## Background
A hobby brand sells online to people who build radio-controlled cars, boats, aircraft and small robots. It needs a strong standard-size digital servo with metal gears. Returns in this class come from stripped gears, burnt motors, centring lost after a horn was forced round, and leads torn because buyers lift the servo by them.

## Goals
- Stall torque of 1.99 N m (the "20 kg" class) at 6 V, and 60 degrees in 0.16 s without load.
- Hold 1.0 N m for minutes on end.
- Travel of 180 degrees, with no more than 1.5 degrees of free play at the horn.
- A briefly jammed linkage must not strip the gears, and forcing the horn past its travel must not upset the centring.
- A 20 N pull on the lead must not reach its joints.

## Constraints
- Drops into a tray opening of 41 x 20.7 mm, notched for the lead at the output end. Four fixing holes on 49 x 9.5 mm take the usual 4.5 mm rubber grommets.
- The output axis lies on the centre line, 14.45 mm inside the nearer pair of holes.
- Horns have 25 teeth, 5.9 mm across, and an M3 screw. They are usually 20 mm long.
- At most 50 mm from base to spline tip, and at most 70 g.
- Receiver supply of 4.8 to 6.0 V over a three-way JR plug of 2.54 mm pitch.
- Air from -10 to 55 °C. Dry use only.
- 100,000 a year. Retail price about 20 dollars, factory cost at most 7.
- The maker moulds plastics and rubber, turns, mills, cuts gears, stamps and assembles boards. It buys in castings, forgings, extrusions, sintered and metal injection moulded parts, springs, heat treatment and plating.

---

**What 1.99 N m asks of a 20 mm wide box**

The tray opening fixes the body. I take 40.5 x 20.2 mm, which leaves 0.25 mm a side. The worst load is a stall against a 20 mm horn: 1.99 / 0.020 = 100 N at the spline, plus the force of the last gear mesh.

The motor comes first, because the width limits it. A 17 mm can stands upright between the walls. At 20 mm long, a brushed iron-core motor gives 12.5 mN m at stall and 19,500 rpm on 6 V. A coreless or brushless motor would cost more, and the price leaves no room for that.

Lead and bridge losses bring the stall down to 11.6 mN m. If 70% of the torque gets through a greased train, I need 1.99 / (0.0116 x 0.7) = 245 to 1. Speed sets the upper limit: 375 degrees a second is 62.5 rpm, and 19,500 / 62.5 = 312.

Three meshes would be simpler than four. But wheels that fit between the walls are about 17.6 mm across. With ten-tooth pinions and modules of 0.3, 0.4 and 0.5 they give about 5.7 x 4.2 x 3.4 = 81 to 1, and the motor would have to make 35 mN m. So there are four meshes: 10:50, 11:49, 10:35 and 10:34, together 265 to 1. That gives 0.0116 x 265 x 0.7 = 2.15 N m.

**Folding the train**

Laid out in a row, the four meshes need 11 + 9 + 9 + 9 = 38 mm between the end axes. With the output wheel's 8.8 mm radius added, that is longer than the body. I fold the train onto three axes: output, middle and motor. The first and third gears share one pin on the middle axis. The second gear turns above the motor, on a pin that stands in a hood over the motor pinion. Its wheel must run low and its pinion high, so the wheel is shaped like a hat and goes over the hood.

Tooth forces grow toward the output. The last mesh carries 1.99 / 0.0085 = 234 N over 4 mm at module 0.5. That is 117 MPa before the tooth's form factor, which about triples it, so the output wheel is case-hardened steel. The third wheel carries about 91 N on 4 mm at module 0.4, for some 190 MPa at the root. Hard-anodised 7075 aluminium (yield about 500 MPa) takes that, and it turns and hobs quickly, which the cost aim favours. Its flanks are the weak point: they see about 840 MPa in a stall. The three pinions on the pins are case-hardened steel. Each has its teeth turned down at one end and pressed into a matching broached hole in its wheel, so that teeth carry the torque and not friction.

The last two meshes push the middle pin the same way. With bush centres 13.5 mm apart, the lower bush takes 147 N. Treated as point loads, that makes 147 x 6.2 = 910 N mm, or about 1,200 MPa in a 1.98 mm pin. Both pins are therefore hardened bearing steel. They stand in brass bushes, except at the foot of the gear pin, which stands in the hood.

Play at the horn comes mostly from the last mesh: 0.04 mm of backlash at 8.5 mm radius is 0.27 degrees. The three faster meshes add only 0.18 degrees after their ratios, so I leave the two fastest much slacker, to absorb the scatter of moulded centres. Two dowels, between the output and middle axes, set the cover on the deck. One enters a round hole, the other a slot.

**The output shaft**

Two ball bearings carry it, one above the wheel and one below. With the horn load taken at the spline tip, a stall puts up to 218 N on the upper and up to 251 N on the lower. The upper is an MR106 (6 x 10 x 2.5), rated at 218 N static. For the lower, a 5 x 8 x 2 would be loaded to about twice its rating, so I use a 685 (5 x 11 x 3), rated at 282 N. It sits in a skirt under the wheel and rides on a hollow nylon post of the deck. The post sees 251 x 1.5 mm of bending at its shoulder, about 35 MPa.

A potentiometer sits under the deck. Its shaft passes up through the post into an acetal insert in the gear. It costs little and reads the horn directly. Its track covers 220 degrees. A lug on the gear meets ribs in the cover at 96 degrees each way, before the track ends.

Wheel, lug and 25-tooth spline would need several cutting set-ups from bar, and the spline is too fine for our hobs. Metal injection moulding makes all three in one shot, and 100,000 a year spreads the cost of the mould. Afterwards the spline's end is chamfered, drilled and tapped, and the bearing seats are ground.

**Getting the heat out**

Holding 1.0 N m takes about 1.33 A. The winding has 6 / 4.6 = 1.30 ohm, so it makes 1.33² x 1.30 = 2.3 W cold and 3.2 W at 120 °C. An all-nylon case would keep that heat in. Aluminium covers would have to be cast and then have their seats machined, which the cost aim speaks against. So only the middle of the case is aluminium: a length of extrusion with a cradle bored to 17.1 mm round the motor, and heat-sink paste in the gap. Deck, top cover and bottom cover are moulded in glass-filled nylon, with all their features along the mould's pull. A thermistor beside the can lets the board cut the drive back when the cradle is hot or a stall lasts.

**Lead and wiring**

The flat lead leaves through a rubber grommet at the lower seam. Its neck is 3.4 mm high in a 3.0 mm notch, and a rib in the notch pinches it further. Closing the case therefore grips the lead. The potentiometer wires have a loop of slack, so the board can be soldered outside the case. A twist tie keeps the lead bundled in the parcel.

**Building and opening it**

Everything goes onto the deck. The first bush and the gear pin go in, then from below the motor with its pinion, the potentiometer, the middle case, the board and the grommet. From above, the first gear drops in and slides 0.67 mm under the hood, and the middle pin goes through it. Second gear, output gear, third gear and upper bearing follow, and each gear is greased as it goes in. Both covers close, and four 2 x 32 screws pass through the whole stack into about 6 mm of nylon. With those out, the cover lifts and a worn gear can be changed.

**Check against the brief**

- Tray, holes, axis, spline, M3 and plug: met, with 4.5 mm holes on 49 x 9.5 mm and the axis 14.45 mm inside them.
- Height: met, 44.1 mm. The screw heads are 1.6 mm high in 1.4 mm recesses, so they stand 0.2 mm below the base.
- Mass: not shown. The pieces weigh 62 g, which leaves 8 g for the lead's wires, board components, solder and grease; these must be added up.
- Stall torque: not proven. The guessed 70% must be measured, as below 65% it misses; with it the sum is 2.15 N m at 6 V. On 4.8 V it is about 1.7. After a second the board cuts both to 70%, which is 1.5 and 1.2.
- Speed: open. 19,500 / 265 = 73.6 rpm gives 0.136 s against 0.16, but grease drag and run-up have yet to be worked out.
- Holding 1.0 N m: to be tested. I estimate the winding at 65 K over the air, so 120 °C on the hottest day. That has to be redone with the hot winding's 3.2 W, and the motor's maker must give the limit. Moving that load takes 2.1 A and is for short spells.
- Travel: met, 90 degrees each way on 500 to 2500 µs pulses; ordinary ones give 60.
- Free play: to be tested. Teeth alone give 0.45 degrees, and I estimate 1.0 with all clearances.
- Brief jam: to be tested. The third wheel's flanks will wear first. The upper bearing has no margin at 1.99 N m and is 8% over its rating at 2.15. It needs a higher static rating, and the running rotor's blow must be added to these loads.
- Forced horn: the stops act before the track ends. The strength of the nylon ribs is to be tested.
- 20 N on the lead: to be tested.
- Supply: met at work, where it draws up to 2.1 A through a 3 A plug. Missed in a stall, which draws 4.3 A. That stays open: the plug's maker must allow it for one second, in which a plug contact of 0.08 g and 20 milliohm warms by 12 K at most, or the board must hold to 3 A and lose torque. After a second above 70% drive, the board keeps to 70% until the horn reaches its place. That is 0.7 x 4.3 = 3.0 A at most. A shorted bridge could set the lead alight, so the board needs a slow 4 A fuse where the supply comes in, which isn't in the model yet. With 0.1 ohm in the servo and 0.2 in the receiver's pack, a short draws 4.8 / 0.3 = 16 A, four times the fuse's rating. That it opens before the plug or the lead chars is to be tested.
- -10 to 55 °C: to be tested. There are no seals, as dry use allows.
- Volume: every process chosen suits 100,000 a year.
- Cost: not costed; it must be priced against the 7 dollars before release. The brushed motor, the potentiometer, the moulded output gear and the single aluminium case piece serve it.

design.py (build123d, millimetres) builds the pieces and their assembly, and ends with product, the parts list, where each made piece names the folder of its shop programs. Its other words: bodies: what moves as one, the first standing still; joins: how the copies of a body hold; joints: a tree, each at 0 in the pose drawn; flexible: thin and springy; couples: gears, screws, belts and cables; cables: drawn only; order: each copy with the way it comes from, and how far; show: about six seconds of the product at work; stands: false if it is held, hung or bolted down; mounted: what a wall, door or bench holds; in_place: wound, tied or threaded where it sits; yearly: how many are made in a year; spec: the ratings, loads, sizes and flows of such a product; drives: what moves each axis; tools: tool points with their payload; tolerances: datums, sizes and fits that matter, by piece. Part 1 of 2:

FILE: design.py
"""Standard-size digital servo with metal gears: 265 to 1, 1.99 N m at 6 V.

The case pieces share one frame: origin in the middle of the base, X toward the motor end, Z up the output shaft.
Round pieces stand on their own axis."""

import math
from collections import namedtuple

from build123d import *


# ---------------------------------------------------------------- case
LENGTH, WIDTH, CORNER_R = 40.5, 20.2, 0.6
DRAFT, INSIDE_R = 0.5, 0.3
CASE_Z, DECK_Z, COVER_Z, SHOULDER_Z = 5.4, 20.5, 27.2, 36.2  # the three seams, and the shoulder of the top cover
SCREW_INSET, POST = 2.3, 4.2  # case screws and their corner posts, from the outer faces
SCREW_X, SCREW_Y = LENGTH / 2 - SCREW_INSET, WIDTH / 2 - SCREW_INSET
SCREW_CLEAR, SCREW_PILOT, CLEAR_POST = 2.3, 1.7, 4.4  # the posts that the screws only pass are stouter
RIM, REBATE_R, LIP_H, LIP_PLAY, LEAD_IN = 0.5, 1.6, 0.9, 0.15, 0.3  # lips and rebates that close the seams, with play for moulded nylon
LIP_END = POST + 1.2  # from the corners to the lips that enter the middle case

# ---------------------------------------------------------------- gear train: 50/10 x 49/11 x 35/10 x 34/10 = 265
Gear = namedtuple("Gear", "module teeth shift backlash")
PRESSURE_ANGLE, SHIFT, SMALL_SHIFT = 20, 0.4, 0.3  # the smaller shift leaves the tips of small pinions and the roots of aluminium teeth thicker
# The fast meshes are slack, for the scatter of moulded centres; the slow ones, whose play shows at the horn, are close
MOTOR_PINION, FIRST_WHEEL = Gear(0.3, 10, SMALL_SHIFT, 0.025), Gear(0.3, 50, -SMALL_SHIFT, 0.075)
FIRST_PINION, SECOND_WHEEL = Gear(0.3, 11, SHIFT, 0.035), Gear(0.3, 49, -SHIFT, 0.045)
SECOND_PINION, THIRD_WHEEL = Gear(0.4, 10, SMALL_SHIFT, 0.025), Gear(0.4, 35, -SMALL_SHIFT, 0.02)
THIRD_PINION, OUTPUT_WHEEL = Gear(0.5, 10, SHIFT, 0.02), Gear(0.5, 34, -SHIFT, 0.02)


def tip_d(gear):
    return gear.module * (gear.teeth + 2 + 2 * gear.shift)


def centres(pinion, wheel):
    return pinion.module * (pinion.teeth + wheel.teeth) / 2


OUTPUT_X = 10.2 - LENGTH / 2
MIDDLE_X = OUTPUT_X + centres(THIRD_PINION, OUTPUT_WHEEL)
MOTOR_X = MIDDLE_X + centres(MOTOR_PINION, FIRST_WHEEL)
BORE, PIN_D, BORE_SINK = 2.0, 1.98, 0.2
PINION_BORE = 2.01  # reamed over size, since hardening and the wheel's press fit close it
PRESS, FLANK_PLAY = 0.02, 0.04
Stub = namedtuple("Stub", "d pilot length")  # a pinion's turned-down teeth, pressed into the broached wheel; they stand proud of it as a thrust face
FIRST_STUB, SECOND_STUB, THIRD_STUB = Stub(3.6, 3.0, 1.15), Stub(4.4, 3.6, 1.95), Stub(5.5, 4.5, 4.1)
SOCKET_SINK = 0.1  # how far a socket's countersink passes the stub's tips
FIRST_WHEEL_Z, FIRST_WHEEL_T, FIRST_PINION_Z, FIRST_PINION_L = 24.6, 1.0, 24.45, 3.25
SECOND_WHEEL_Z, SECOND_WHEEL_T, SECOND_PINION_Z, SECOND_PINION_L = 25.9, 1.6, 29.75, 6.45
HAT_D, HAT_BORE, HAT_H, HAT_WEB = 10.4, 8.2, 5.8, 1.8
THIRD_WHEEL_Z, THIRD_WHEEL_T, THIRD_PINION_Z, THIRD_PINION_L = 32.1, 4.0, 27.75, 8.45  # in a stall its aluminium teeth see 840 MPa on the flank and 190 at the root
MOTOR_PINION_Z, MOTOR_PINION_L = 24.2, 1.6
GEAR_PIN_Z, GEAR_PIN_L, MIDDLE_PIN_L = 26.9, 10.9, 15.1
GEAR_PIN_SEAT = PIN_D + 0.04  # the pin leans a little in it, to find its bush in the cover
BUSH_D, BUSH_L, BUSH_FLANGE_D, BUSH_FLANGE_T, BUSH_SEAT = 4.04, 1.6, 4.8, 0.3, 4.0
DECK_BUSH_Z, COVER_BUSH_Z = 24.4, 36.3  # their thrust faces

# ---------------------------------------------------------------- output
OUTPUT_Z, OUTPUT_T, HUB_D, HUB_Z, TIP_Z = 27.8, 4.0, 6.9, 36.4, 43.9
SPLINE_TEETH, SPLINE_D, SPLINE_ROOT, SPLINE_LAND, SPLINE_CHAMFER = 25, 5.9, 5.25, 0.14, 0.35  # the 25T horn spline, parallel
HORN_THREAD, HORN_PITCH, HORN_THREAD_L, HORN_HOLE_L, HORN_SINK = 3.0, 0.5, 5.5, 7.0, 3.7  # M3 horn screw
Bearing = namedtuple("Bearing", "bore outside width")
# MR106 and 685 (ISO 618/5), both open, with static ratings of 218 and 282 N; a stall against a 20 mm horn puts up to 218 and 251 N on them
UPPER_BEARING, LOWER_BEARING = Bearing(6.0, 10.0, 2.5), Bearing(5.0, 11.0, 3.0)
UPPER_SEAT, LOWER_SEAT = UPPER_BEARING.outside - PRESS, LOWER_BEARING.outside - 0.005  # in nylon, and in steel, where more would take up the balls' clearance
SEAT_Z, SEAT_SPARE = HUB_Z + UPPER_BEARING.width, 0.1  # the upper bearing stands on the hub, and its seat is that much deeper
SKIRT_Z, SKIRT_D, RELIEF, RECESS_RELIEF_D = 25.9, 13.4, 0.2, 9.6  # the lower bearing sits in a skirt under the wheel; the relief clears its inner ring
INSERT_D, INSERT_FLAT, INSERT_GATE, INSERT_L, INSERT_PRESS = 5.2, 1.85, 2.1, 2.7, 0.08  # one flat clocks it, and a shallower one takes the gate
INSERT_Z = SKIRT_Z + LOWER_BEARING.width + RELIEF
CORE_HOLE_D, CORE_HOLE_Z = 2.4, 35.4  # keeps the hub's wall even
STOP_LUG_T, STOP_LUG_R, STOP_LUG_Z = 2.2, 7.4, 35.8
HORN_R = 20  # the usual reach of a horn
TRAVEL, STOP_ANGLE = 90, 96  # each way: 60 on ordinary pulses, 90 on 500 to 2500 us; the ribs stand just beyond

# ---------------------------------------------------------------- top cover
COVER_WALL, ROOF = 1.05, 1.2
LUG_SPAN, LUG_T, LUG_R, SLOT_R = 56.6, 2.6, 2.4, 0.4
MOUNT_X, MOUNT_Y, MOUNT_D, MOUNT_SLOT = 49.0, 9.5, 4.5, 2.7  # standard-servo mounting holes
RIB_T, RIB_TIP, RIB_H, RIB_L = 1.2, 0.6, 2.4, 7.0
PLATFORM_Z, PLATFORM_R, PLATFORM_W, NECK_R = 38.2, 10.2, 17.7, 4.0
PAD_X0, PAD_X1, PAD_Z, BUMP_R, EDGE_R = 1.7, 15.0, 38.8, 2.3, 0.2
FIELD_X, FIELD_L, FIELD_W, FIELD_DEPTH, FIELD_R = 8.0, 11.2, 16.7, 0.15, 0.4
LABEL_L, LABEL_W, LABEL_R, LABEL_T = FIELD_L - 0.3, FIELD_W - 0.3, 1.2, 0.15
ARC_R, ARC_Z = 7.0, 37.6
BOSS_D, BOSS_Z, STEP_D, STEP_Z, SHAFT_HOLE = 13.2, 39.5, 11.3, 39.9, 6.2
BUSH_BOSS_D = 6.2
STOP_RIB_T, STOP_RIB_R, STOP_RIB_Z, STOP_CORE_L, STOP_CORE_W = 3.4, 5.3, 32.2, 2.4, 1.2  # cored, and leaning on the dowels' bosses

# ---------------------------------------------------------------- gear deck
PLATE_Z, PLATE_T, TRAY_WALL, SKIRT_WALL = 22.7, 1.4, 2.0, 1.4
PLATE_TOP = PLATE_Z + PLATE_T
HOOD_D, HOOD_Z, HOOD_ROOF_Z, HOOD_BOSS_D, HOOD_BOSS_Z, WINDOW_DRAFT = 7.4, 27.2, 26.1, 3.8, 29.7, 3
PIVOT_D, PIVOT_Z, PIVOT_SHOULDER_D, PIVOT_BORE, PIVOT_RIB_T = 8.0, 25.5, 6.2, 3.0, 1.1
PIVOT_TOP = SKIRT_Z + LOWER_BEARING.width - 0.1
FIRST_GEAR_ROOM, FIRST_GEAR_WAY, FIRST_GEAR_SHIFT = 8.1, 8.45, 0.67  # radii where the first gear runs and where it is let in, and how far it then slides under the hood
LEDGE_T, MOTOR_ROOM = 0.9, 0.25  # the middle pin stands on a ledge beside the motor
# two dowels between the output and the middle pin set the top cover on the deck; the second enters a slot that runs across the case
DOWEL_X, DOWEL_Y, DOWEL_D, DOWEL_H, DOWEL_SLOT = -3.25, 8.4, 1.5, 2.2, 1.7
DOWEL_FOOT_D, DOWEL_BOSS_D, DOWEL_HOLE, DOWEL_HOLE_L = 2.0, 3.4, DOWEL_D + 0.02, 7.8
DOWELS = [(DOWEL_X, side * DOWEL_Y) for side in (1, -1)]

# ---------------------------------------------------------------- middle case and bottom cover
CASE_WALL, CRADLE_WALL, CRADLE_MOUTH, CHANNEL_D = 1.3, 1.1, 9.0, 2.6
CRADLE_D, CRADLE_RAW = 17.1, 16.7  # bored to a slip fit on the motor's can, whose heat it takes, and as extruded
TOP_REBATE, BOARD_REBATE = 1.0, 2.05
BASE_WALL, FLOOR, CORNER_FLOOR = 1.4, 1.2, 1.0
RECESS, RECESS_DEPTH, BASE_EDGE, BASE_BEVEL = 5.1, 1.4, 0.8, 60

# ---------------------------------------------------------------- motor and potentiometer
MOTOR_D, MOTOR_L, MOTOR_BOSS_D, MOTOR_BOSS_H, MOTOR_SHAFT_D, MOTOR_KNURL_D = 17.0, 20.0, 5.0, 1.2, 1.5, 1.55
MOTOR_SCREW_Y, MOTOR_TAG_Y, MOTOR_TAG_H, MOTOR_SEAT = 5.5, 5.8, 1.1, MOTOR_BOSS_D + 0.04
MOTOR_SCREWS = [(MOTOR_X, side * MOTOR_SCREW_Y) for side in (1, -1)]
POT_D, POT_H, POT_SHAFT_D, POT_FLAT, POT_GRIP, POT_TAG_PITCH, POT_TAG_R, POT_TAG_L = 11.0, 4.3, 2.5, 0.7, 0.04, 2.5, 4.6, 1.8
POT_SCREW_R, POT_SCREW_ANGLE, POT_POST_D, POT_PILOT = 7.1, 30, 3.6, 1.4
POT_SCREWS = [(OUTPUT_X + s * POT_SCREW_R * math.cos(math.radians(POT_SCREW_ANGLE)), s * POT_SCREW_R * math.sin(math.radians(POT_SCREW_ANGLE))) for s in (1, -1)]
Screw = namedtuple("Screw", "d length head_d head_h pitch")
CASE_SCREW, MOTOR_SCREW, POT_SCREW = Screw(2.0, 32, 3.7, 1.6, 0.6), Screw(1.6, 4, 3.2, 1.3, 0.35), Screw(1.7, 4, 4.2, 1.2, 0.6)

# ---------------------------------------------------------------- board
BOARD_T, BOARD_Z, BOARD_W, BOARD_X0, BOARD_X1, BOARD_GAP = 1.0, CASE_Z + LIP_H, 18.8, -17.5, 4.0, 0.3
WIRE_HOLE = 0.8
LEAD_PADS = [(-14.4, y) for y in (-2.0, 0.0, 2.0)]  # ground, supply, signal
POT_PADS = [(x, 7.2) for x in (-13.0, -11.0, -9.0)]  # ground, wiper, 3.3 V
MOTOR_PADS = [(1.3, y) for y in (7.3, -7.3)]

# ---------------------------------------------------------------- lead
CORE_D, WIRE_D = 1.3, 1.0
SLACK_R, SLACK_Z = 6.3, 12.2  # the loop of the potentiometer wires
LEAD_Z = 4.5
NOTCH_W, NOTCH_H = 5.8, 3.0
NECK_SQUEEZE, LEAD_GRIP, PINCH_H, PINCH_W = 0.4, 0.3, 0.3, 0.9  # the closed case and a rib in its notch squeeze the grommet, and that the lead
FLANGE_W, FLANGE_H, FLANGE_T, INNER_W, INNER_H, INNER_T = 10.2, 4.6, 1.3, 7.6, 4.2, 0.9
NOSE_W, NOSE_H, NOSE_L, NOSE_TAPER = 5.8, 3.5, 3.8, 7
PLUG_PITCH, PLUG_W, PLUG_T, PLUG_L = 2.54, 7.9, 2.7, 14.0  # JR servo plug
COLLAR_W, COLLAR_T, COLLAR_L = 8.9, 3.6, 4.9
CONTACT_W, CONTACT_Z, CONTACT_L = 1.6, 1.5, 11.7
TIE_W, TIE_D, TIE_BAND, TIE_T = 7.0, 4.6, 2.9, 0.25
# the hank: corners (along, up) from the grommet's root and their bend radii, in an upright plane turned by HANK_ANGLE
HANK = [(0, 0, 0), (0, 18.5, 10), (27.5, 18.5, 17), (27.5, -3, 14), (19.8, -35.8, 6), (34.8, -35.8, 6), (31.4, -2.5, 8), (47, 8, 7), (47, 16.3, 4.5), (38.5, 16.3, 6),
        (31.8, 5, 20), (29.6, -7, 25), (33.3, -34.4, 4.6), (21.6, -34.4, 4.6), (28.8, -4, 20), (30.5, 9, 0)]
HANK_ANGLE, PLUG_BACK, PLUG_LEAN, PLUG_TURN, TIE_AT, TIE_LEAN = 32, 4.0, 8, 18, (29.5, -5.8), 12


# ================================================================ sketches and features that several pieces use
def level(z):
    return Plane.XY.offset(z)


def polar(r, angle):
    return r * math.cos(angle), r * math.sin(angle)


def corners(x, y):
    return [(sx * x, sy * y) for sx in (-1, 1) for sy in (-1, 1)]


def pillar(places, d, z0, z1, angle=0.0, mode=Mode.ADD):
    """A round boss or hole at each (x, y), d across at z0 and narrowing by the draft toward z1."""
    far = d - 2 * abs(z1 - z0) * math.tan(math.radians(angle))
    with Locations(*[(x, y, (z0 + z1) / 2) for x, y in places]):
        if angle:
            Cone(*((d / 2, far / 2) if z1 > z0 else (far / 2, d / 2)), abs(z1 - z0), mode=mode)
        else:
            Cylinder(d / 2, abs(z1 - z0), mode=mode)


def sink(place, d, z, depth, down=True):
    """A 45 degree countersink, d across at z."""
    pillar([place], d, z, z - depth if down else z + depth, 45, Mode.SUBTRACT)


def d_section(d, flat, z=0.0):
    """A round with one flat, which lies that far from the axis toward +Y."""
    with BuildSketch(level(z)) as s:
        Circle(d / 2)
        with Locations((0, flat)):
            Rectangle(d, d, align=(Align.CENTER, Align.MIN), mode=Mode.SUBTRACT)
    return s.sketch


def drafted(sketch, height, angle=DRAFT, mode=Mode.ADD, rounded=0.0):
    """A sketch extruded up or down, its sides leaning in by the draft, its far edges rounded."""
    z = sketch.center().Z
    with BuildPart() as p:
        extrude(sketch, amount=abs(height), dir=(0, 0, height))
        draft([f for f in p.faces() if abs(f.normal_at().Z) < 0.5], Plane((0, 0, z), z_dir=(0, 0, height)), angle)
        if rounded:
            fillet(rim_at(p, z + height), rounded)
    add(p.part, mode=mode)


def rim_at(part, z, d=None):
    """The edges that lie at height z; with d, only the circle of that diameter."""
    flat = [e for e in part.edges() if abs(e.bounding_box().min.Z - z) < 1e-3 and abs(e.bounding_box().max.Z - z) < 1e-3]
    return flat if d is None else [e for e in flat if e.geom_type == GeomType.CIRCLE and abs(2 * e.radius - d) < 0.05]


def outline(z):
    """The body's section."""
    with BuildSketch(level(z)) as s:
        RectangleRounded(LENGTH, WIDTH, CORNER_R)
    return s.sketch


def room(z, wall, post=POST, radius=0.45):
    """The inside of a case piece, between its walls and its four corner posts."""
    with BuildSketch(level(z)) as s:
        Rectangle(LENGTH - 2 * wall, WIDTH - 2 * wall)
        with Locations(*corners(LENGTH / 2, WIDTH / 2)):
            RectangleRounded(2 * post, 2 * post, POST - SCREW_INSET, mode=Mode.SUBTRACT)
        fillet([v for v in s.vertices() if abs(v.X) > LENGTH / 2 - wall - 1e-3 or abs(v.Y) > WIDTH / 2 - wall - 1e-3], radius)
    return s.sketch


def lip(z, height, inset, end):
    """A pilot along the straight walls, with a lead-in; the room is cut out of it afterwards."""
    with BuildPart() as p:
        extrude(room(z, inset, end, 0.5), amount=height)
        chamfer(rim_at(p, z + height), LEAD_IN)
    return p.part


def flank(gear, radius):
    """Half the angle that an involute tooth covers at that radius."""
    alpha, pitch_r = math.radians(PRESSURE_ANGLE), gear.module * gear.teeth / 2
    thickness = gear.module * (math.pi / 2 + 2 * gear.shift * math.tan(alpha)) - gear.backlash
    beta = math.acos(min(pitch_r * math.cos(alpha) / radius, 1))
    return thickness / (2 * pitch_r) + (math.tan(alpha) - alpha) - (math.tan(beta) - beta)


def teeth(gear, z=0.0, turned_to=None):
    """A spur gear's section, one tooth on +X; turned_to cuts the tips down to that diameter."""
    root, step = tip_d(gear) / 2 - 2.25 * gear.module, 2 * math.pi / gear.teeth
    tip = (turned_to or tip_d(gear)) / 2
    foot = max(gear.module * gear.teeth / 2 * math.cos(math.radians(PRESSURE_ANGLE)), root + 0.25 * gear.module)
    radii = [foot + (tip - foot) * k / 4 for k in range(5)]
    rising, falling = ([polar(r, side * flank(gear, r)) for r in radii] for side in (-1, 1))
    with BuildLine() as tooth:
        Spline(*rising)
        ThreePointArc(rising[-1], (tip, 0), falling[-1])
        Spline(*falling[::-1])
        ThreePointArc(falling[0], polar(root, step / 2), polar(foot, step - flank(gear, foot)))
    with BuildSketch(level(z)) as s:
        make_face([edge.rotate(Axis.Z, 360 * k / gear.teeth) for k in range(gear.teeth) for edge in tooth.edges()])
    return s.sketch


def socket(gear, stub):
    """A wheel's broached hole: the pinion's turned-down teeth round the drilled pilot, tight on the tips and free on the flanks, so that they find their slots."""
    with BuildSketch() as s:
        add(teeth(gear._replace(backlash=gear.backlash - FLANK_PLAY), turned_to=stub.d - PRESS))
        Circle(stub.pilot / 2)
    return s.sketch


AXIS = [(0, 0)]


# ================================================================ case
def keyhole(z, inset=0.0):
    """The platform's plan: round over the output gear, straight over the others."""
    with BuildSketch(level(z)) as s:
        with Locations((OUTPUT_X, 0)):
            Circle(PLATFORM_R - inset)
            Rectangle(PAD_X1 - OUTPUT_X - inset, PLATFORM_W - 2 * inset, align=(Align.MIN, Align.CENTER))
        fillet([v for v in s.vertices() if OUTPUT_X < v.X < MIDDLE_X], NECK_R + inset)
    return s.sketch


def gear_room():
    """The top cover's hollow, which follows the roof, less the bosses of the dowels and the two stop ribs"""
    ceiling = PLATFORM_Z - ROOF
    with BuildPart() as p:
        drafted(room(COVER_Z, COVER_WALL), SHOULDER_Z - ROOF - COVER_Z, rounded=INSIDE_R)
        extrude(keyhole(SHOULDER_Z - ROOF - INSIDE_R, ROOF + 0.1), amount=PLATFORM_Z - SHOULDER_Z + INSIDE_R)
        pillar([(MOTOR_X, 0)], 2 * (ARC_R - ROOF), SHOULDER_Z - ROOF, ARC_Z - ROOF, 2)
        pillar(DOWELS, DOWEL_BOSS_D + 0.1, ceiling, COVER_Z, DRAFT, Mode.SUBTRACT)
        for side in (1, -1):
            with BuildSketch(level(ceiling)):
                with Locations(Location((OUTPUT_X, 0), side * (180 - STOP_ANGLE))):
                    with Locations((STOP_RIB_R, -side * (STOP_LUG_T + STOP_RIB_T) / 2)):
                        Rectangle(WIDTH / 2 - STOP_RIB_R, STOP_RIB_T, align=(Align.MIN, Align.CENTER))
                        with Locations((COVER_WALL + STOP_CORE_L / 2, 0)):
                            SlotOverall(STOP_CORE_L, STOP_CORE_W, mode=Mode.SUBTRACT)
            extrude(amount=STOP_RIB_Z - ceiling, taper=DRAFT, mode=Mode.SUBTRACT)
    return p.part


def make_top_cover():
    lug_top, ceiling = COVER_Z + LUG_T, PLATFORM_Z - ROOF
    output, bushes = [(OUTPUT_X, 0)], [(MIDDLE_X, 0), (MOTOR_X, 0)]
    with BuildPart() as platform:
        # it runs out flush with the walls
        extrude(keyhole(SHOULDER_Z - 1), amount=PLATFORM_Z - SHOULDER_Z + 1)
        fillet(rim_at(platform, PLATFORM_Z), EDGE_R)
        extrude(outline(COVER_Z), amount=PAD_Z - COVER_Z, taper=DRAFT, mode=Mode.INTERSECT)
    with BuildPart() as pad:
        # label pad with its sunk field, and the bump over the middle pin
        with BuildSketch(level(PLATFORM_Z - 2 * EDGE_R)):
            with Locations((PAD_X0, 0)):
                Rectangle(PAD_X1 - PAD_X0, PLATFORM_W, align=(Align.MIN, Align.CENTER))
            with Locations((MIDDLE_X + BUMP_R + 0.3, 0)):
                SlotOverall(4 * BUMP_R, 2 * BUMP_R)
        extrude(amount=PAD_Z - PLATFORM_Z + 2 * EDGE_R)
        fillet(rim_at(pad, PAD_Z), EDGE_R)
        with BuildSketch(level(PAD_Z)):
            with Locations((FIELD_X, 0)):
                RectangleRounded(FIELD_L, FIELD_W, FIELD_R)
        extrude(amount=-FIELD_DEPTH, mode=Mode.SUBTRACT)
    with BuildPart() as lugs:
        # keyhole slots with rounded mouths, and rounded upper edges
        with BuildSketch(level(COVER_Z)):
            RectangleRounded(LUG_SPAN, WIDTH, LUG_R)
        extrude(amount=LUG_T, taper=DRAFT)
        with BuildSketch(level(COVER_Z)):
            with Locations(*corners(MOUNT_X / 2, MOUNT_Y / 2)):
                Circle(MOUNT_D / 2)
            with Locations(*corners(LUG_SPAN / 2, MOUNT_Y / 2)):
                Rectangle(LUG_SPAN - MOUNT_X, MOUNT_SLOT)
        extrude(amount=LUG_T, mode=Mode.SUBTRACT)
        fillet([e for e in lugs.edges() if e.bounding_box().size.Z > 1 and abs(e.center().X) > LUG_SPAN / 2 - 0.1 and abs(e.center().Y) < (MOUNT_Y + MOUNT_SLOT) / 2 + 0.1], SLOT_R)
        fillet(rim_at(lugs, lug_top), EDGE_R)
    with BuildPart() as ribs:
        # they slope down and narrow toward the lugs' ends
        wall = LENGTH / 2 - 0.1
        with BuildSketch(Plane.XZ):
            Polygon((-wall - RIB_L, lug_top), (wall + RIB_L, lug_top), (wall, lug_top + RIB_H), (-wall, lug_top + RIB_H), align=None)
        extrude(amount=RIB_T, both=True)
        with BuildSketch(level(lug_top)):
            half = [(wall, -RIB_T / 2), (wall + RIB_L, -RIB_TIP / 2), (wall + RIB_L, RIB_TIP / 2), (wall, RIB_T / 2)]
            Polygon(*half, *[(-x, -y) for x, y in half], align=None)
        extrude(amount=RIB_H, mode=Mode.INTERSECT)
    with BuildPart() as p:
        extrude(outline(COVER_Z), amount=SHOULDER_Z - COVER_Z, taper=DRAFT)
        fillet(rim_at(p, SHOULDER_Z), 1.5 * EDGE_R)
        add(platform.part)
        add(pad.part)
        # low arc over the second gear
        pillar([(MOTOR_X, 0)], 2 * ARC_R, SHOULDER_Z, ARC_Z, 2)
        fillet(rim_at(p, ARC_Z, 2 * ARC_R - 0.1), EDGE_R)
        # two-step boss
        pillar(output, BOSS_D, PLATFORM_Z, BOSS_Z, 1)
        fillet(rim_at(p, BOSS_Z), 0.3)
        pillar(output, STEP_D, BOSS_Z, STEP_Z)
        fillet(rim_at(p, STEP_Z), 0.15)
        add(lugs.part)
        add(ribs.part)
        add(gear_room(), mode=Mode.SUBTRACT)
        # seats of the upper bearing and the two bushes, holes of the dowels, pilots of the case screws
        seat_floor = SEAT_Z + SEAT_SPARE
        pillar(output, UPPER_BEARING.outside + 2 * ROOF, ceiling, HUB_Z, 1)
        pillar(output, UPPER_SEAT, HUB_Z, seat_floor, mode=Mode.SUBTRACT)
        pillar(output, UPPER_BEARING.outside - 1, seat_floor, seat_floor + RELIEF / 2, mode=Mode.SUBTRACT)
        pillar(output, SHAFT_HOLE, seat_floor, STEP_Z, mode=Mode.SUBTRACT)
        sink(*output, UPPER_SEAT + 2 * LEAD_IN, HUB_Z, LEAD_IN, down=False)
        pillar(bushes, BUSH_BOSS_D, ceiling, COVER_BUSH_Z + BUSH_FLANGE_T, 1)
        pillar(bushes, BUSH_SEAT, COVER_BUSH_Z, COVER_BUSH_Z + BUSH_L + 0.05, mode=Mode.SUBTRACT)
        pillar(DOWELS[:1], DOWEL_HOLE, COVER_Z, COVER_Z + DOWEL_HOLE_L, DRAFT, Mode.SUBTRACT)
        with BuildSketch(level(COVER_Z)):
            with Locations(DOWELS[1]):
                SlotOverall(DOWEL_SLOT, DOWEL_HOLE, rotation=90)
        extrude(amount=DOWEL_HOLE_L, taper=DRAFT, mode=Mode.SUBTRACT)
        pillar(corners(SCREW_X, SCREW_Y), SCREW_PILOT, COVER_Z, RECESS_DEPTH + CASE_SCREW.length + 1, mode=Mode.SUBTRACT)
        chamfer(rim_at(p, COVER_Z, SCREW_PILOT), LEAD_IN)
    return p.part


def make_gear_deck():
    output, middle, motor = [(OUTPUT_X, 0)], [(MIDDLE_X, 0)], [(MOTOR_X, 0)]
    with BuildPart() as pivot:
        # hollow post for the lower bearing, on a ribbed foot that is cut back round the first gear
        pillar(output, PIVOT_D, PLATE_TOP, PIVOT_Z, 1)
        pillar(output, PIVOT_SHOULDER_D, PIVOT_Z, SKIRT_Z)
        with BuildSketch(level(PLATE_TOP - INSIDE_R)):
            with Locations(*output):
                Rectangle(PIVOT_RIB_T, WIDTH - TRAY_WALL)
                Rectangle(WIDTH / 2 - TRAY_WALL / 2, PIVOT_RIB_T, align=(Align.MAX, Align.CENTER))
        extrude(amount=PIVOT_Z - PLATE_TOP, taper=1)
        pillar(middle, 2 * FIRST_GEAR_WAY, SKIRT_Z, PLATE_TOP, mode=Mode.SUBTRACT)
        pillar(output, LOWER_BEARING.bore, SKIRT_Z, PIVOT_TOP)
        chamfer(rim_at(pivot, PIVOT_TOP), LEAD_IN)
    with BuildPart() as hood:
        # hood over the motor pinion, open toward the first gear, with the boss of the gear pin
        pillar(motor, HOOD_D, PLATE_TOP, HOOD_Z, 1)
        pillar(middle, 2 * FIRST_GEAR_ROOM, HOOD_Z, PLATE_TOP, WINDOW_DRAFT, Mode.SUBTRACT)
        pillar(motor, HOOD_BOSS_D, HOOD_ROOF_Z, HOOD_BOSS_Z, DRAFT)
    with BuildPart() as dowels:
        pillar(DOWELS, DOWEL_D, COVER_Z, COVER_Z + DOWEL_H, DRAFT)
        chamfer(rim_at(dowels, COVER_Z + DOWEL_H), LEAD_IN)
        pillar(DOWELS, DOWEL_FOOT_D, PLATE_TOP - INSIDE_R, COVER_Z, DRAFT)
    with BuildPart() as ledge:
        pillar(middle, BUSH_BOSS_D, PLATE_Z, PLATE_Z - LEDGE_T, 1)
        pillar(motor, MOTOR_D + 2 * MOTOR_ROOM, PLATE_Z, PLATE_Z - LEDGE_T, mode=Mode.SUBTRACT)
    with BuildPart() as upper_lip:
        # it ends at the dowels, clear of the output wheel
        add(lip(COVER_Z, LIP_H, COVER_WALL + LIP_PLAY, CLEAR_POST + 0.25))
        split(bisect_by=Plane.YZ.offset(DOWEL_X + DOWEL_BOSS_D / 2 + 2 * LIP_PLAY))
    with BuildPart() as p:
        # wall with a lip at each end, tray above the plate, skirt below it
        extrude(outline(DECK_Z), amount=COVER_Z - DECK_Z, taper=DRAFT)
        add(upper_lip.part)
        add(lip(DECK_Z, -LIP_H, RIM + LIP_PLAY, LIP_END))
        drafted(room(COVER_Z + LIP_H, TRAY_WALL, CLEAR_POST), PLATE_TOP - COVER_Z - LIP_H, mode=Mode.SUBTRACT, rounded=INSIDE_R)
        drafted(room(DECK_Z - LIP_H, SKIRT_WALL, CLEAR_POST), PLATE_Z - DECK_Z + LIP_H, mode=Mode.SUBTRACT, rounded=INSIDE_R)
        for feature in (pivot, hood, dowels, ledge):
            add(feature.part)
        # the potentiometer's ring, with a gap for its key, and the posts of its screws, which end short so that the heads clamp it
        pillar(output, POT_D + 2.2, PLATE_Z, PLATE_Z - 2, 1)
        pillar(POT_SCREWS, POT_POST_D, PLATE_Z, PLATE_Z - POT_H + 0.25, DRAFT)
        pillar(output, POT_D + 0.2, PLATE_Z - POT_H, PLATE_Z, DRAFT, Mode.SUBTRACT)
        with Locations((OUTPUT_X, POT_D / 2, PLATE_Z)):
            Box(3.1, 3, 3, align=(Align.CENTER, Align.CENTER, Align.MAX), mode=Mode.SUBTRACT)
        # holes
        pillar(POT_SCREWS, POT_PILOT, PLATE_Z - POT_H, PLATE_Z + 0.3, mode=Mode.SUBTRACT)
        pillar(output, PIVOT_BORE, PLATE_Z, INSERT_Z, DRAFT, Mode.SUBTRACT)
        pillar(middle, BUSH_SEAT, PLATE_Z, PLATE_TOP, mode=Mode.SUBTRACT)
        pillar(motor, MOTOR_SEAT, PLATE_Z, PLATE_TOP, mode=Mode.SUBTRACT)
        pillar(motor, MOTOR_SEAT, PLATE_TOP, HOOD_ROOF_Z, WINDOW_DRAFT, Mode.SUBTRACT)
        pillar(motor, GEAR_PIN_SEAT, GEAR_PIN_Z, HOOD_BOSS_Z, mode=Mode.SUBTRACT)
        pillar(MOTOR_SCREWS, MOTOR_SCREW.d + 0.3, PLATE_Z, PLATE_TOP, mode=Mode.SUBTRACT)
        pillar(corners(SCREW_X, SCREW_Y), SCREW_CLEAR + 0.1, DECK_Z, COVER_Z, DRAFT, Mode.SUBTRACT)
    return p.part


def case_section():
    """The extruded section: a tube with the motor's cradle and four open screw channels."""
    with BuildSketch() as voids:
        Rectangle(LENGTH - 2 * CASE_WALL, WIDTH - 2 * CASE_WALL)
        with Locations((MOTOR_X, 0)):
            Circle(CRADLE_D / 2 + CRADLE_WALL, mode=Mode.SUBTRACT)
        with Locations(*corners(LENGTH / 2, WIDTH / 2)):
            RectangleRounded(2 * POST, 2 * POST, POST - SCREW_INSET, mode=Mode.SUBTRACT)
        with Locations((MOTOR_X, 0)):
            Rectangle(LENGTH, WIDTH, align=(Align.MIN, Align.CENTER), mode=Mode.SUBTRACT)
            Circle(CRADLE_RAW / 2)
        with Locations((LENGTH / 2 - CASE_WALL, 0)):
            Rectangle(3.5, CRADLE_MOUTH, align=(Align.MAX, Align.CENTER))
        with Locations((SCREW_X + 0.1, 0)):
            Rectangle(1.8, 2 * SCREW_Y)
        for x, y in corners(SCREW_X, SCREW_Y):
            with Locations((x, y)):
                Circle(CHANNEL_D / 2)
                if x < 0:
                    Rectangle(3, 1.4, rotation=math.copysign(45, -y), align=(Align.MIN, Align.CENTER))
        fillet([v for v in voids.vertices() if abs(v.Y) > WIDTH / 2 - CASE_WALL - 1e-3 and v.X < MOTOR_X], 0.4)
    with BuildSketch() as s:
        add(outline(0))
        add(voids.sketch, mode=Mode.SUBTRACT)
    return s.sketch


def make_middle_case():
    with BuildPart() as p:
        extrude(level(CASE_Z) * case_section(), amount=DECK_Z - CASE_Z)
        # a rebate at each end, between the posts that the screws clamp; the deeper one also takes the board
        extrude(room(DECK_Z, RIM, radius=REBATE_R), amount=-TOP_REBATE, mode=Mode.SUBTRACT)
        extrude(room(CASE_Z, RIM, radius=REBATE_R), amount=BOARD_REBATE, mode=Mode.SUBTRACT)
        # the cradle's bore and its lead-in
        pillar([(MOTOR_X, 0)], CRADLE_D, CASE_Z, DECK_Z, mode=Mode.SUBTRACT)
        sink((MOTOR_X, 0), CRADLE_D + 2 * LEAD_IN, DECK_Z - TOP_REBATE, LEAD_IN)
        # top of the grommet's notch
        with Locations((-LENGTH / 2, 0, LEAD_Z)):
            Box(2 * CASE_WALL, NOTCH_W, NOTCH_H, mode=Mode.SUBTRACT)
    return p.part


def make_bottom_cover():
    with BuildPart() as p:
        drafted(outline(CASE_Z), -CASE_Z)
        with BuildSketch(level(0)):
            Rectangle(LENGTH - 2 * BASE_EDGE, WIDTH - 2 * BASE_EDGE)
        extrude(amount=CASE_Z, taper=BASE_BEVEL - 90, mode=Mode.INTERSECT)
        add(lip(CASE_Z, LIP_H, RIM + LIP_PLAY, LIP_END))
        # tray, whose floor steps up over the corner recesses
        drafted(room(CASE_Z + LIP_H, BASE_WALL, CLEAR_POST), RECESS_DEPTH + CORNER_FLOOR - CASE_Z - LIP_H, mode=Mode.SUBTRACT)
        drafted(room(RECESS_DEPTH + CORNER_FLOOR, BASE_WALL + 0.1, RECESS + FLOOR), FLOOR - RECESS_DEPTH - CORNER_FLOOR, 1, Mode.SUBTRACT, INSIDE_R)
        # recesses and holes for the case screws
        with BuildSketch():
            with Locations(*corners(LENGTH / 2, WIDTH / 2)):
                RectangleRounded(2 * RECESS, 2 * RECESS, RECESS - SCREW_INSET - 0.5)
        extrude(amount=RECESS_DEPTH, taper=3, mode=Mode.SUBTRACT)
        pillar(corners(SCREW_X, SCREW_Y), SCREW_CLEAR, CASE_Z, RECESS_DEPTH, DRAFT, Mode.SUBTRACT)
        # the grommet's notch
        with Locations((-LENGTH / 2, 0, LEAD_Z - NOTCH_H / 2)):
            Box(4 * BASE_WALL, NOTCH_W, 2 * NOTCH_H, align=(Align.CENTER, Align.CENTER, Align.MIN), mode=Mode.SUBTRACT)
        # the rib on its sill
        with BuildSketch(Plane.XZ):
            with Locations((BASE_WALL / 2 - LENGTH / 2, LEAD_Z - NOTCH_H / 2)):
                Trapezoid(PINCH_W, PINCH_H, 60, align=(Align.CENTER, Align.MIN))
        extrude(amount=NOTCH_W / 2, both=True)
    return p.part


def make_label():
    with BuildPart() as p:
        with BuildSketch():
            RectangleRounded(LABEL_L, LABEL_W, LABEL_R)
        extrude(amount=LABEL_T)
    return p.part


def make_grommet():
    # along Z, from the outer face of the end wall
    with BuildPart() as p:
        with BuildSketch():
            SlotOverall(FLANGE_W, FLANGE_H)
        extrude(amount=FLANGE_T)
        fillet(rim_at(p, FLANGE_T), 0.4)
        with BuildSketch(level(FLANGE_T)):
            RectangleRounded(NOSE_W, NOSE_H, 1.5)
        extrude(amount=NOSE_L, taper=NOSE_TAPER)
        fillet(rim_at(p, FLANGE_T + NOSE_L), 0.4)
        neck = BASE_WALL + 0.05
        with BuildSketch():
            RectangleRounded(NOTCH_W, NOTCH_H + NECK_SQUEEZE, 0.3)
        extrude(amount=-neck)
        with BuildSketch(level(-neck)):
            RectangleRounded(INNER_W, INNER_H, 1)
        extrude(amount=-INNER_T)
        with BuildSketch():
            SlotOverall(3 * CORE_D, CORE_D - LEAD_GRIP)
        extrude(amount=2 * NOSE_L, both=True, mode=Mode.SUBTRACT)
    return p.part


# ================================================================ gear train
def make_motor_pinion():
    with BuildPart() as p:
        extrude(teeth(MOTOR_PINION), amount=MOTOR_PINION_L)
        pillar(AXIS, MOTOR_SHAFT_D, 0, MOTOR_PINION_L, mode=Mode.SUBTRACT)
    return p.part


def bored_pinion(gear, stub, length):
    """Teeth from end to end, turned down and chamfered at z = 0 for the wheel."""
    with BuildPart() as p:
        extrude(teeth(gear, turned_to=stub.d), amount=stub.length)
        pillar(AXIS, stub.d + 2 * (stub.length - LEAD_IN), stub.length, 0, 45, Mode.INTERSECT)
        extrude(teeth(gear, stub.length), amount=length - stub.length)
        pillar(AXIS, PINION_BORE, 0, length, mode=Mode.SUBTRACT)
        chamfer(rim_at(p, 0, PINION_BORE) + rim_at(p, length, PINION_BORE), BORE_SINK)
    return p.part


def stub_seat(pinion, stub, top):
    """The socket, with a countersink at the face where the stub enters."""
    extrude(socket(pinion, stub), amount=top, mode=Mode.SUBTRACT)
    sink(*AXIS, stub.d + 2 * SOCKET_SINK, top, (stub.d - stub.pilot) / 2 + 2 * SOCKET_SINK)


def flat_wheel(gear, thickness, pinion, stub):
    with BuildPart() as p:
        extrude(teeth(gear), amount=thickness)
        stub_seat(pinion, stub, thickness)
    return p.part


def make_first_pinion():
    return bored_pinion(FIRST_PINION, FIRST_STUB, FIRST_PINION_L)


def make_first_wheel():
    return flat_wheel(FIRST_WHEEL, FIRST_WHEEL_T, FIRST_PINION, FIRST_STUB)


def make_second_pinion():
    return bored_pinion(SECOND_PINION, SECOND_STUB, SECOND_PINION_L)


def make_second_wheel():
    # a hat, which goes over the deck's hood
    with BuildPart() as p:
        extrude(teeth(SECOND_WHEEL), amount=SECOND_WHEEL_T)
        pillar(AXIS, HAT_D, 0, HAT_H)
        chamfer(rim_at(p, HAT_H), 0.3)
        pillar(AXIS, HAT_BORE, 0, HAT_H - HAT_WEB, mode=Mode.SUBTRACT)
        stub_seat(SECOND_PINION, SECOND_STUB, HAT_H)
    return p.part


def make_third_pinion():
    return bored_pinion(THIRD_PINION, THIRD_STUB, THIRD_PINION_L)


def make_third_wheel():
    return flat_wheel(THIRD_WHEEL, THIRD_WHEEL_T, THIRD_PINION, THIRD_STUB)


def spline_section(z):
    step, land = 2 * math.pi / SPLINE_TEETH, SPLINE_LAND / SPLINE_D
    tooth = [(SPLINE_D, -land), (SPLINE_D, land), (SPLINE_ROOT, step / 2 - land), (SPLINE_ROOT, step / 2 + land)]
    with BuildSketch(level(z)) as s:
        Polygon(*[polar(d / 2, k * step + angle) for k in range(SPLINE_TEETH) for d, angle in tooth], align=None)
    return s.sketch


def output_blank(stock=0.0):
    """The output gear as moulded, from the wheel's underside, with that much stock a side on its two bearing seats."""
    skirt, insert, hub, seat, tip = (z - OUTPUT_Z for z in (SKIRT_Z, INSERT_Z, HUB_Z, SEAT_Z, TIP_Z))
    with BuildPart() as p:
        extrude(teeth(OUTPUT_WHEEL), amount=OUTPUT_T)
        pillar(AXIS, SKIRT_D, 0, skirt, DRAFT)
        pillar(AXIS, HUB_D, OUTPUT_T, hub, DRAFT)
        pillar(AXIS, UPPER_BEARING.bore + 2 * stock, hub, seat)
        extrude(spline_section(seat), amount=tip - seat)
        # stop lug
        with BuildSketch(level(OUTPUT_T)):
            RectangleRounded(STOP_LUG_R, STOP_LUG_T, 0.3, align=(Align.MAX, Align.CENTER))
        extrude(amount=STOP_LUG_Z - OUTPUT_Z - OUTPUT_T, taper=DRAFT)
        # recess of the lower bearing, socket of the insert, cored hub
        pillar(AXIS, LOWER_SEAT - 2 * stock, skirt, insert - RELIEF, mode=Mode.SUBTRACT)
        sink(*AXIS, LOWER_SEAT + 2 * LEAD_IN, skirt, LEAD_IN + stock, down=False)
        pillar(AXIS, RECESS_RELIEF_D, skirt, insert, mode=Mode.SUBTRACT)
        extrude(d_section(INSERT_D, INSERT_FLAT, insert), amount=INSERT_L, mode=Mode.SUBTRACT)
        pillar(AXIS, CORE_HOLE_D, insert + INSERT_L, CORE_HOLE_Z - OUTPUT_Z, 1, Mode.SUBTRACT)
    return p.part


def make_output_gear():
    # only the spline shows; it is too fine for the shop's hobs, so the gear is moulded with spline, teeth and stop, not cut from bar
    tip = TIP_Z - OUTPUT_Z
    with BuildPart() as p:
        add(output_blank())
        # chamfer at the spline's tip, and the hole for the horn screw
        with BuildSketch(Plane.XZ):
            Polygon((SPLINE_D / 2 - SPLINE_CHAMFER, tip), (SPLINE_D / 2 + SPLINE_CHAMFER, tip - 2 * SPLINE_CHAMFER), (SPLINE_D / 2 + SPLINE_CHAMFER, tip), align=None)
        revolve(axis=Axis.Z, mode=Mode.SUBTRACT)
        with Locations((0, 0, tip)):
            CounterSinkHole(HORN_THREAD / 2, HORN_SINK / 2, HORN_HOLE_L, 90)
    return p.part


def make_potentiometer_insert():
    # the same either way up; its flats turn the potentiometer to mid-track when the stop lug is at mid-travel
    with BuildPart() as p:
        pillar(AXIS, INSERT_D + INSERT_PRESS, 0, INSERT_L)
        chamfer(p.edges().filter_by(GeomType.CIRCLE), LEAD_IN)
        with BuildSketch(Plane.YZ) as flats:
            with Locations((-INSERT_GATE, 0)):
                Rectangle(INSERT_GATE + INSERT_FLAT + INSERT_PRESS / 2, INSERT_L, align=(Align.MIN, Align.MIN))
            chamfer(flats.vertices().group_by(Axis.X)[-1], LEAD_IN)
        extrude(amount=INSERT_D, both=True, mode=Mode.INTERSECT)
        # hole for the shaft, tight on its flat
        extrude(d_section(POT_SHAFT_D, POT_FLAT - POT_GRIP), amount=INSERT_L, mode=Mode.SUBTRACT)
        chamfer([e for e in rim_at(p, 0) + rim_at(p, INSERT_L) if math.hypot((e @ 0).X, (e @ 0).Y) < POT_SHAFT_D / 2 + 0.01], LEAD_IN)
    return p.part


def make_bush():
    # its seat is knurled
    with BuildPart() as p:
        pillar(AXIS, BUSH_D, 0, BUSH_L)
        pillar(AXIS, BUSH_FLANGE_D, 0, BUSH_FLANGE_T)
        chamfer(rim_at(p, BUSH_L), LEAD_IN)
        pillar(AXIS, BORE, 0, BUSH_L, mode=Mode.SUBTRACT)
    return p.part


def pin(d, length):
    with BuildPart() as p:
        pillar(AXIS, d, 0, length)
        chamfer(p.edges().filter_by(GeomType.CIRCLE), LEAD_IN)
    return p.part


def make_gear_pin():
    return pin(PIN_D, GEAR_PIN_L)


def make_middle_pin():
    return pin(PIN_D, MIDDLE_PIN_L)


# ================================================================ board
def board_outline():
    with BuildSketch() as s:
        with Locations((BOARD_X0, 0)):
            Rectangle(BOARD_X1 - BOARD_X0, BOARD_W, align=(Align.MIN, Align.CENTER))
        with Locations((MOTOR_X, 0)):
            Circle(MOTOR_D / 2 + BOARD_GAP, mode=Mode.SUBTRACT)
        with Locations(*corners(LENGTH / 2, WIDTH / 2)):
            RectangleRounded(2 * (POST + BOARD_GAP), 2 * (POST + BOARD_GAP), 1, mode=Mode.SUBTRACT)
        fillet([v for v in s.vertices() if v.X < 0 and abs(v.Y) > BOARD_W / 2 - 1e-3], REBATE_R - 0.2)
    return s.sketch


def make_control_board():
    with BuildPart() as p:
        extrude(board_outline(), amount=BOARD_T)
        pillar(LEAD_PADS + POT_PADS + MOTOR_PADS, WIRE_HOLE, 0, BOARD_T, mode=Mode.SUBTRACT)
    return p.part


# ================================================================ bought pieces
def make_motor():
    # front face on z = 0
    with BuildPart() as p:
        pillar(AXIS, MOTOR_D, -MOTOR_L, 0)
        fillet(rim_at(p, 0), 0.7)
        chamfer(rim_at(p, -MOTOR_L), 0.3)
        pillar(AXIS, MOTOR_BOSS_D, -MOTOR_L - MOTOR_TAG_H, MOTOR_BOSS_H)
        chamfer(rim_at(p, MOTOR_BOSS_H) + rim_at(p, -MOTOR_L - MOTOR_TAG_H), LEAD_IN)
        with Locations(*[(0, s * MOTOR_TAG_Y, -MOTOR_L - MOTOR_TAG_H / 2) for s in (1, -1)]):
            Box(0.3, 1.6, MOTOR_TAG_H)
        pillar([(0, MOTOR_SCREW_Y), (0, -MOTOR_SCREW_Y)], MOTOR_SCREW.d, -MOTOR_SCREW.length, 0, mode=Mode.SUBTRACT)
        pillar([(-MOTOR_SCREW_Y, 0)], 1.5, -1, 0, mode=Mode.SUBTRACT)
        pillar(AXIS, MOTOR_SHAFT_D + 0.04, -MOTOR_L, MOTOR_BOSS_H, mode=Mode.SUBTRACT)
    return p.part


def make_motor_shaft():
    # sold with a straight knurl where the pinion sits
    with BuildPart() as p:
        top = MOTOR_PINION_Z + MOTOR_PINION_L - PLATE_Z
        pillar(AXIS, MOTOR_SHAFT_D, -MOTOR_L + 0.05, top)
        pillar(AXIS, MOTOR_KNURL_D, top - MOTOR_PINION_L, top)
        chamfer(rim_at(p, top), LEAD_IN)
    return p.part


def make_potentiometer():
    # front face on z = 0, with a key at its side and three tags behind
    with BuildPart() as p:
        pillar(AXIS, POT_D, -POT_H, 0)
        chamfer(rim_at(p, 0), LEAD_IN)
        with Locations((0, POT_D / 2, -POT_H / 2)):
            Box(3, 2, POT_H)
        with Locations(*[(k * POT_TAG_PITCH, POT_TAG_R, -POT_H - POT_TAG_L / 2) for k in (-1, 0, 1)]):
            Box(1, 0.3, POT_TAG_L)
        pillar(AXIS, POT_SHAFT_D + 0.04, 1 - POT_H, 0, mode=Mode.SUBTRACT)
    return p.part

def make_potentiometer_shaft():
    with BuildPart() as p:
        top = INSERT_Z + INSERT_L - 0.3 - PLATE_Z
        pillar(AXIS, POT_SHAFT_D, 1.05 - POT_H, top)
        with Locations((0, POT_FLAT + POT_SHAFT_D / 2, top)):
            Box(2 * POT_SHAFT_D, POT_SHAFT_D, 2 * INSERT_L, mode=Mode.SUBTRACT)
        chamfer(rim_at(p, top), LEAD_IN)
    return p.part


def inner_ring(bearing):
    with BuildPart() as p:
        pillar(AXIS, bearing.bore + 0.3 * (bearing.outside - bearing.bore), 0, bearing.width)
        pillar(AXIS, bearing.bore, 0, bearing.width, mode=Mode.SUBTRACT)
        chamfer(rim_at(p, 0, bearing.bore) + rim_at(p, bearing.width, bearing.bore), 0.1)
    return p.part


def outer_ring(bearing):
    section = bearing.outside - bearing.bore
    with BuildPart() as p:
        pillar(AXIS, bearing.outside, 0, bearing.width)
        chamfer(p.edges().filter_by(GeomType.CIRCLE), 0.1)
        for z0, z1 in ((0, 0.15), (bearing.width - 0.15, bearing.width)):
            pillar(AXIS, bearing.outside - 0.3 * section, z0, z1, mode=Mode.SUBTRACT)
        pillar(AXIS, bearing.bore + 0.3 * section + 0.04, 0, bearing.width, mode=Mode.SUBTRACT)
    return p.part


def make_upper_bearing_inner_ring():
    return inner_ring(UPPER_BEARING)


def make_upper_bearing_outer_ring():
    return outer_ring(UPPER_BEARING)


def make_lower_bearing_inner_ring():
    return inner_ring(LOWER_BEARING)


def make_lower_bearing_outer_ring():
    return outer_ring(LOWER_BEARING)


def pan_screw(screw):
    """Pan head with a cross recess; the shank points to -Z."""
    with BuildPart() as p:
        pillar(AXIS, screw.head_d, 0, screw.head_h)
        fillet(rim_at(p, screw.head_h), 0.6 * screw.head_h)
        pillar(AXIS, screw.d, -screw.length, 0)
        chamfer(rim_at(p, -screw.length), 0.2)
        with BuildSketch(level(screw.head_h)):
            Rectangle(screw.d, 0.45)
            Rectangle(0.45, screw.d)
        extrude(amount=-0.8, mode=Mode.SUBTRACT)
    return p.part


def make_case_screw():
    return pan_screw(CASE_SCREW)


def make_motor_screw():
    return pan_screw(MOTOR_SCREW)


def make_potentiometer_screw():
    return pan_screw(POT_SCREW)


WAYS = [(k * PLUG_PITCH, 0) for k in (-1, 0, 1)]


def make_plug_housing():
    # along Z from the wire end; its latch tongues face -Y
    with BuildPart() as p:
        with BuildSketch() as nose:
            Rectangle(PLUG_W, PLUG_T)
            chamfer(nose.vertices().group_by(Axis.Y)[0], 0.45)
        extrude(amount=PLUG_L)
        chamfer(rim_at(p, PLUG_L), 0.2)
        with BuildSketch():
            RectangleRounded(COLLAR_W, COLLAR_T, 0.3)
        extrude(amount=COLLAR_L)
        with BuildSketch():
            with Locations(*WAYS):
                Rectangle(CONTACT_W, CONTACT_W)
        extrude(amount=CONTACT_Z + CONTACT_L, mode=Mode.SUBTRACT)
        with BuildSketch():
            with Locations(*WAYS):
                Rectangle(1, 1)
        extrude(amount=PLUG_L, mode=Mode.SUBTRACT)
        with BuildSketch(Plane.XZ.offset(CONTACT_W / 2 - 0.01)):
            with Locations(*[(x, COLLAR_L) for x, _ in WAYS]):
                Rectangle(2, 5.9, align=(Align.CENTER, Align.MIN))
                Rectangle(1.5, 3.4, align=(Align.CENTER, Align.MIN), mode=Mode.SUBTRACT)
        extrude(amount=PLUG_T, mode=Mode.SUBTRACT)
    return p.part


def make_plug_contact():
    # crimp barrel, socket, and the raised back that the tongue latches
    with BuildPart() as p:
        with BuildSketch():
            Rectangle(CONTACT_W, CONTACT_W)
        extrude(amount=CONTACT_L)
        with BuildSketch(Plane.XZ.offset(CONTACT_W / 2)):
            with Locations((0, 7.6)):
                Rectangle(1.2, 1.3)
            with Locations((0, 8.6)):
                Rectangle(0.7, 1.2)
        extrude(amount=0.25)
        pillar(AXIS, CORE_D + 0.05, 0, 3, mode=Mode.SUBTRACT)
        with Locations((0, 0, CONTACT_L)):
            Box(0.64, 0.64, 12, mode=Mode.SUBTRACT)
    return p.part


def make_twist_tie():
    # two turns of foil ribbon with a wire along its middle, and the end that sticks out behind
    with BuildPart() as p:
        for z, skin in ((0.1 - TIE_BAND, TIE_T), (-0.1, 2 * TIE_T)):
            with BuildSketch(level(z)):
                RectangleRounded(TIE_W + 2 * skin, TIE_D + 2 * skin, 1.2 + skin)
            extrude(amount=TIE_BAND)
            with BuildSketch(level(z + TIE_BAND / 2 - 0.25)):
                RectangleRounded(TIE_W + 2 * skin + 0.4, TIE_D + 2 * skin + 0.4, 1.4 + skin)
            extrude(amount=0.5)
        with Locations((1 - TIE_W / 2, TIE_D / 2 + TIE_T / 2, 0.1 - TIE_BAND)):
            Box(3, TIE_T, TIE_BAND)
        with BuildSketch(level(-2 * TIE_BAND)):
            RectangleRounded(TIE_W, TIE_D, 1.2)
        extrude(amount=4 * TIE_BAND, mode=Mode.SUBTRACT)
    return p.part


# ================================================================ places
SERVO = Plane(origin=(0, TIP_Z / 2, LUG_SPAN / 2), x_dir=(0, 0, -1), z_dir=(0, -1, 0)).location


def at(x, y, z, turn=0.0, over=False):
    """A place in the servo's frame, turned about Z, or turned over."""
    return SERVO * Location((x, y, z), (180 * over, 0, turn))


def spot(x, y, z, frame=SERVO):
    return list((frame * Pos(x, y, z)).position)


def way(x, y, z, frame=SERVO):
    return list(((frame * Pos(x, y, z)).position - frame.position).normalized())


def meshing(gear, turn, mate, toward):
    """How the mate is turned, so that its teeth stand in the gear's gaps; it lies that many degrees round from +X."""
    return toward + 180 + 180 / mate.teeth - (turn - toward) * gear.teeth / mate.teeth


THIRD_TURN = meshing(OUTPUT_WHEEL, 0, THIRD_PINION, 0)
SECOND_TURN = meshing(THIRD_WHEEL, THIRD_TURN, SECOND_PINION, 0)
FIRST_TURN = meshing(SECOND_WHEEL, SECOND_TURN, FIRST_PINION, 180)
MOTOR_TURN = meshing(FIRST_WHEEL, FIRST_TURN, MOTOR_PINION, 0)
GROMMET = SERVO * Plane(origin=(-LENGTH / 2, 0, LEAD_Z), x_dir=(0, 1, 0), z_dir=(-1, 0, 0)).location
HANK_PLANE = Pos(GROMMET.position) * Rot(Z=HANK_ANGLE) * Rot(X=90)
PLUG = HANK_PLANE * Pos(*HANK[-1][:2], -PLUG_BACK) * Rot(Z=-PLUG_LEAN) * Rot(X=-90) * Rot(Z=PLUG_TURN)
TIE = HANK_PLANE * Pos(*TIE_AT) * Rot(Z=-TIE_LEAN) * Rot(X=-90)


def ease(t):
    t = min(max(t, 0), 1)
    return t * t * (3 - 2 * t)


def point(place, heading, frame=SERVO):
    return ["case", spot(*place, frame), way(*heading, frame)]


def lead_core(k):
    """One core of the flat lead (k is -1, 0 or 1): from its pad through the grommet and round the hank, twisting into the plug."""
    with BuildLine() as hank:
        FilletPolyline(*[c[:2] for c in HANK], radius=[c[2] for c in HANK[1:-1]])
    run, count = hank.wire(), 80

    def place(s):
        leaving, entering = ease((s - FLANGE_T - NOSE_L) / 8), ease((s - run.length + 15) / 15)
        twist = math.radians((90 - HANK_ANGLE) * (1 - leaving) - (90 - PLUG_TURN) * entering)
        across = (run % (s / run.length)).cross(Vector(0, 0, 1)) * math.sin(twist) + Vector(0, 0, math.cos(twist))
        return run @ (s / run.length) + across * k * (CORE_D + (PLUG_PITCH - CORE_D) * entering) - Vector(0, 0, PLUG_BACK * entering)

    return [point((*LEAD_PADS[k + 1], BOARD_Z), (-0.65, -0.2 * k, -0.75)),
            point((BASE_WALL + INNER_T - LENGTH / 2, k * CORE_D, LEAD_Z), (-1, 0, 0)),
            *[point(place(s), place(s + 0.05) - place(s), HANK_PLANE) for s in (run.length * i / count for i in range(count))],
            point((-k * PLUG_PITCH, 0, CONTACT_Z + 2), (0, 0, 1), PLUG)]


def potentiometer_wire(k):
    """One turn of slack round the capacitor lets the board be soldered outside the case."""
    z, (pad_x, pad_y) = SLACK_Z + 1.2 * k * WIRE_D, POT_PADS[k + 1]
    loop = [(polar(SLACK_R, a), polar(1, a - math.pi / 2)) for a in map(math.radians, (0, -90, -180))]
    return [point((OUTPUT_X + k * POT_TAG_PITCH, POT_TAG_R, PLATE_Z - POT_H - POT_TAG_L), (1, 0, -1)),
            *[point((OUTPUT_X + x, y, z), (*heading, 0)) for (x, y), heading in loop],
            point((pad_x - 2.5, pad_y - 1.5, z - 1), (1, 1, -0.7)), point((pad_x, pad_y, BOARD_Z + BOARD_T), (0.4, 0.2, -1))]


def motor_wire(pad):
    side, low = math.copysign(1, pad[1]), PLATE_Z - MOTOR_L - MOTOR_TAG_H / 2 - 0.1
    return [point((*pad, BOARD_Z), (0, 0, -1)), point((pad[0] + 4, side * (MOTOR_TAG_Y + 0.7), low), (1, -0.2 * side, 0)), point((MOTOR_X - 0.15, side * MOTOR_TAG_Y, low), (1, 0, 0))]


if __name__ == "__main__":
    assembly = Compound(children=[
        SERVO * make_gear_deck(),  # Gear deck-1
        SERVO * make_top_cover(),  # Top cover-1
        SERVO * make_middle_case(),  # Middle case-1
        SERVO * make_bottom_cover(),  # Bottom cover-1
        *[at(x, y, RECESS_DEPTH, 45, over=True) * make_case_screw() for x, y in corners(SCREW_X, SCREW_Y)],  # Case screw
        at(FIELD_X, 0, PAD_Z - FIELD_DEPTH) * make_label(),  # Label-1
        at(MOTOR_X, 0, PLATE_Z) * make_motor(),  # Motor-1
        at(MOTOR_X, 0, PLATE_Z) * make_motor_shaft(),  # Motor shaft-1
        *[at(x, y, PLATE_TOP) * make_motor_screw() for x, y in MOTOR_SCREWS],  # Motor screw
        at(MOTOR_X, 0, MOTOR_PINION_Z, MOTOR_TURN) * make_motor_pinion(),  # Motor pinion-1
        at(MIDDLE_X, 0, FIRST_WHEEL_Z, FIRST_TURN) * make_first_wheel(),  # First wheel-1
        at(MIDDLE_X, 0, FIRST_PINION_Z, FIRST_TURN) * make_first_pinion(),  # First pinion-1
        at(MOTOR_X, 0, SECOND_WHEEL_Z, SECOND_TURN) * make_second_wheel(),  # Second wheel-1
        at(MOTOR_X, 0, SECOND_PINION_Z, SECOND_TURN) * make_second_pinion(),  # Second pinion-1
        at(MIDDLE_X, 0, THIRD_WHEEL_Z + THIRD_WHEEL_T, -THIRD_TURN, over=True) * make_third_wheel(),  # Third wheel-1
        at(MIDDLE_X, 0, THIRD_PINION_Z + THIRD_PINION_L, -THIRD_TURN, over=True) * make_third_pinion(),  # Third pinion-1
        at(MOTOR_X, 0, GEAR_PIN_Z) * make_gear_pin(),  # Gear pin-1
        at(MIDDLE_X, 0, PLATE_Z) * make_middle_pin(),  # Middle pin-1
        at(MIDDLE_X, 0, DECK_BUSH_Z, over=True) * make_bush(),  # Bush-1
        *[at(x, 0, COVER_BUSH_Z) * make_bush() for x in (MIDDLE_X, MOTOR_X)],  # Bush
        at(OUTPUT_X, 0, OUTPUT_Z) * make_output_gear(),  # Output gear-1
        at(OUTPUT_X, 0, HUB_Z) * make_upper_bearing_inner_ring(),  # Upper bearing inner ring-1
        at(OUTPUT_X, 0, HUB_Z) * make_upper_bearing_outer_ring(),  # Upper bearing outer ring-1
        at(OUTPUT_X, 0, SKIRT_Z) * make_lower_bearing_inner_ring(),  # Lower bearing inner ring-1
        at(OUTPUT_X, 0, SKIRT_Z) * make_lower_bearing_outer_ring(),  # Lower bearing outer ring-1
        at(OUTPUT_X, 0, INSERT_Z) * make_potentiometer_insert(),  # Potentiometer insert-1
        at(OUTPUT_X, 0, PLATE_Z) * make_potentiometer(),  # Potentiometer-1
        at(OUTPUT_X, 0, PLATE_Z) * make_potentiometer_shaft(),  # Potentiometer shaft-1
        *[at(x, y, PLATE_Z - POT_H, over=True) * make_potentiometer_screw() for x, y in POT_SCREWS],  # Potentiometer screw
        at(0, 0, BOARD_Z) * make_control_board(),  # Control board-1
        GROMMET * make_grommet(),  # Grommet-1
        PLUG * make_plug_housing(),  # Plug housing-1
        *[PLUG * Pos(x, y, CONTACT_Z) * make_plug_contact() for x, y in WAYS],  # Plug contact
        TIE * make_twist_tie(),  # Twist tie-1
    ])

UP, DOWN = way(0, 0, 1), way(0, 0, -1)
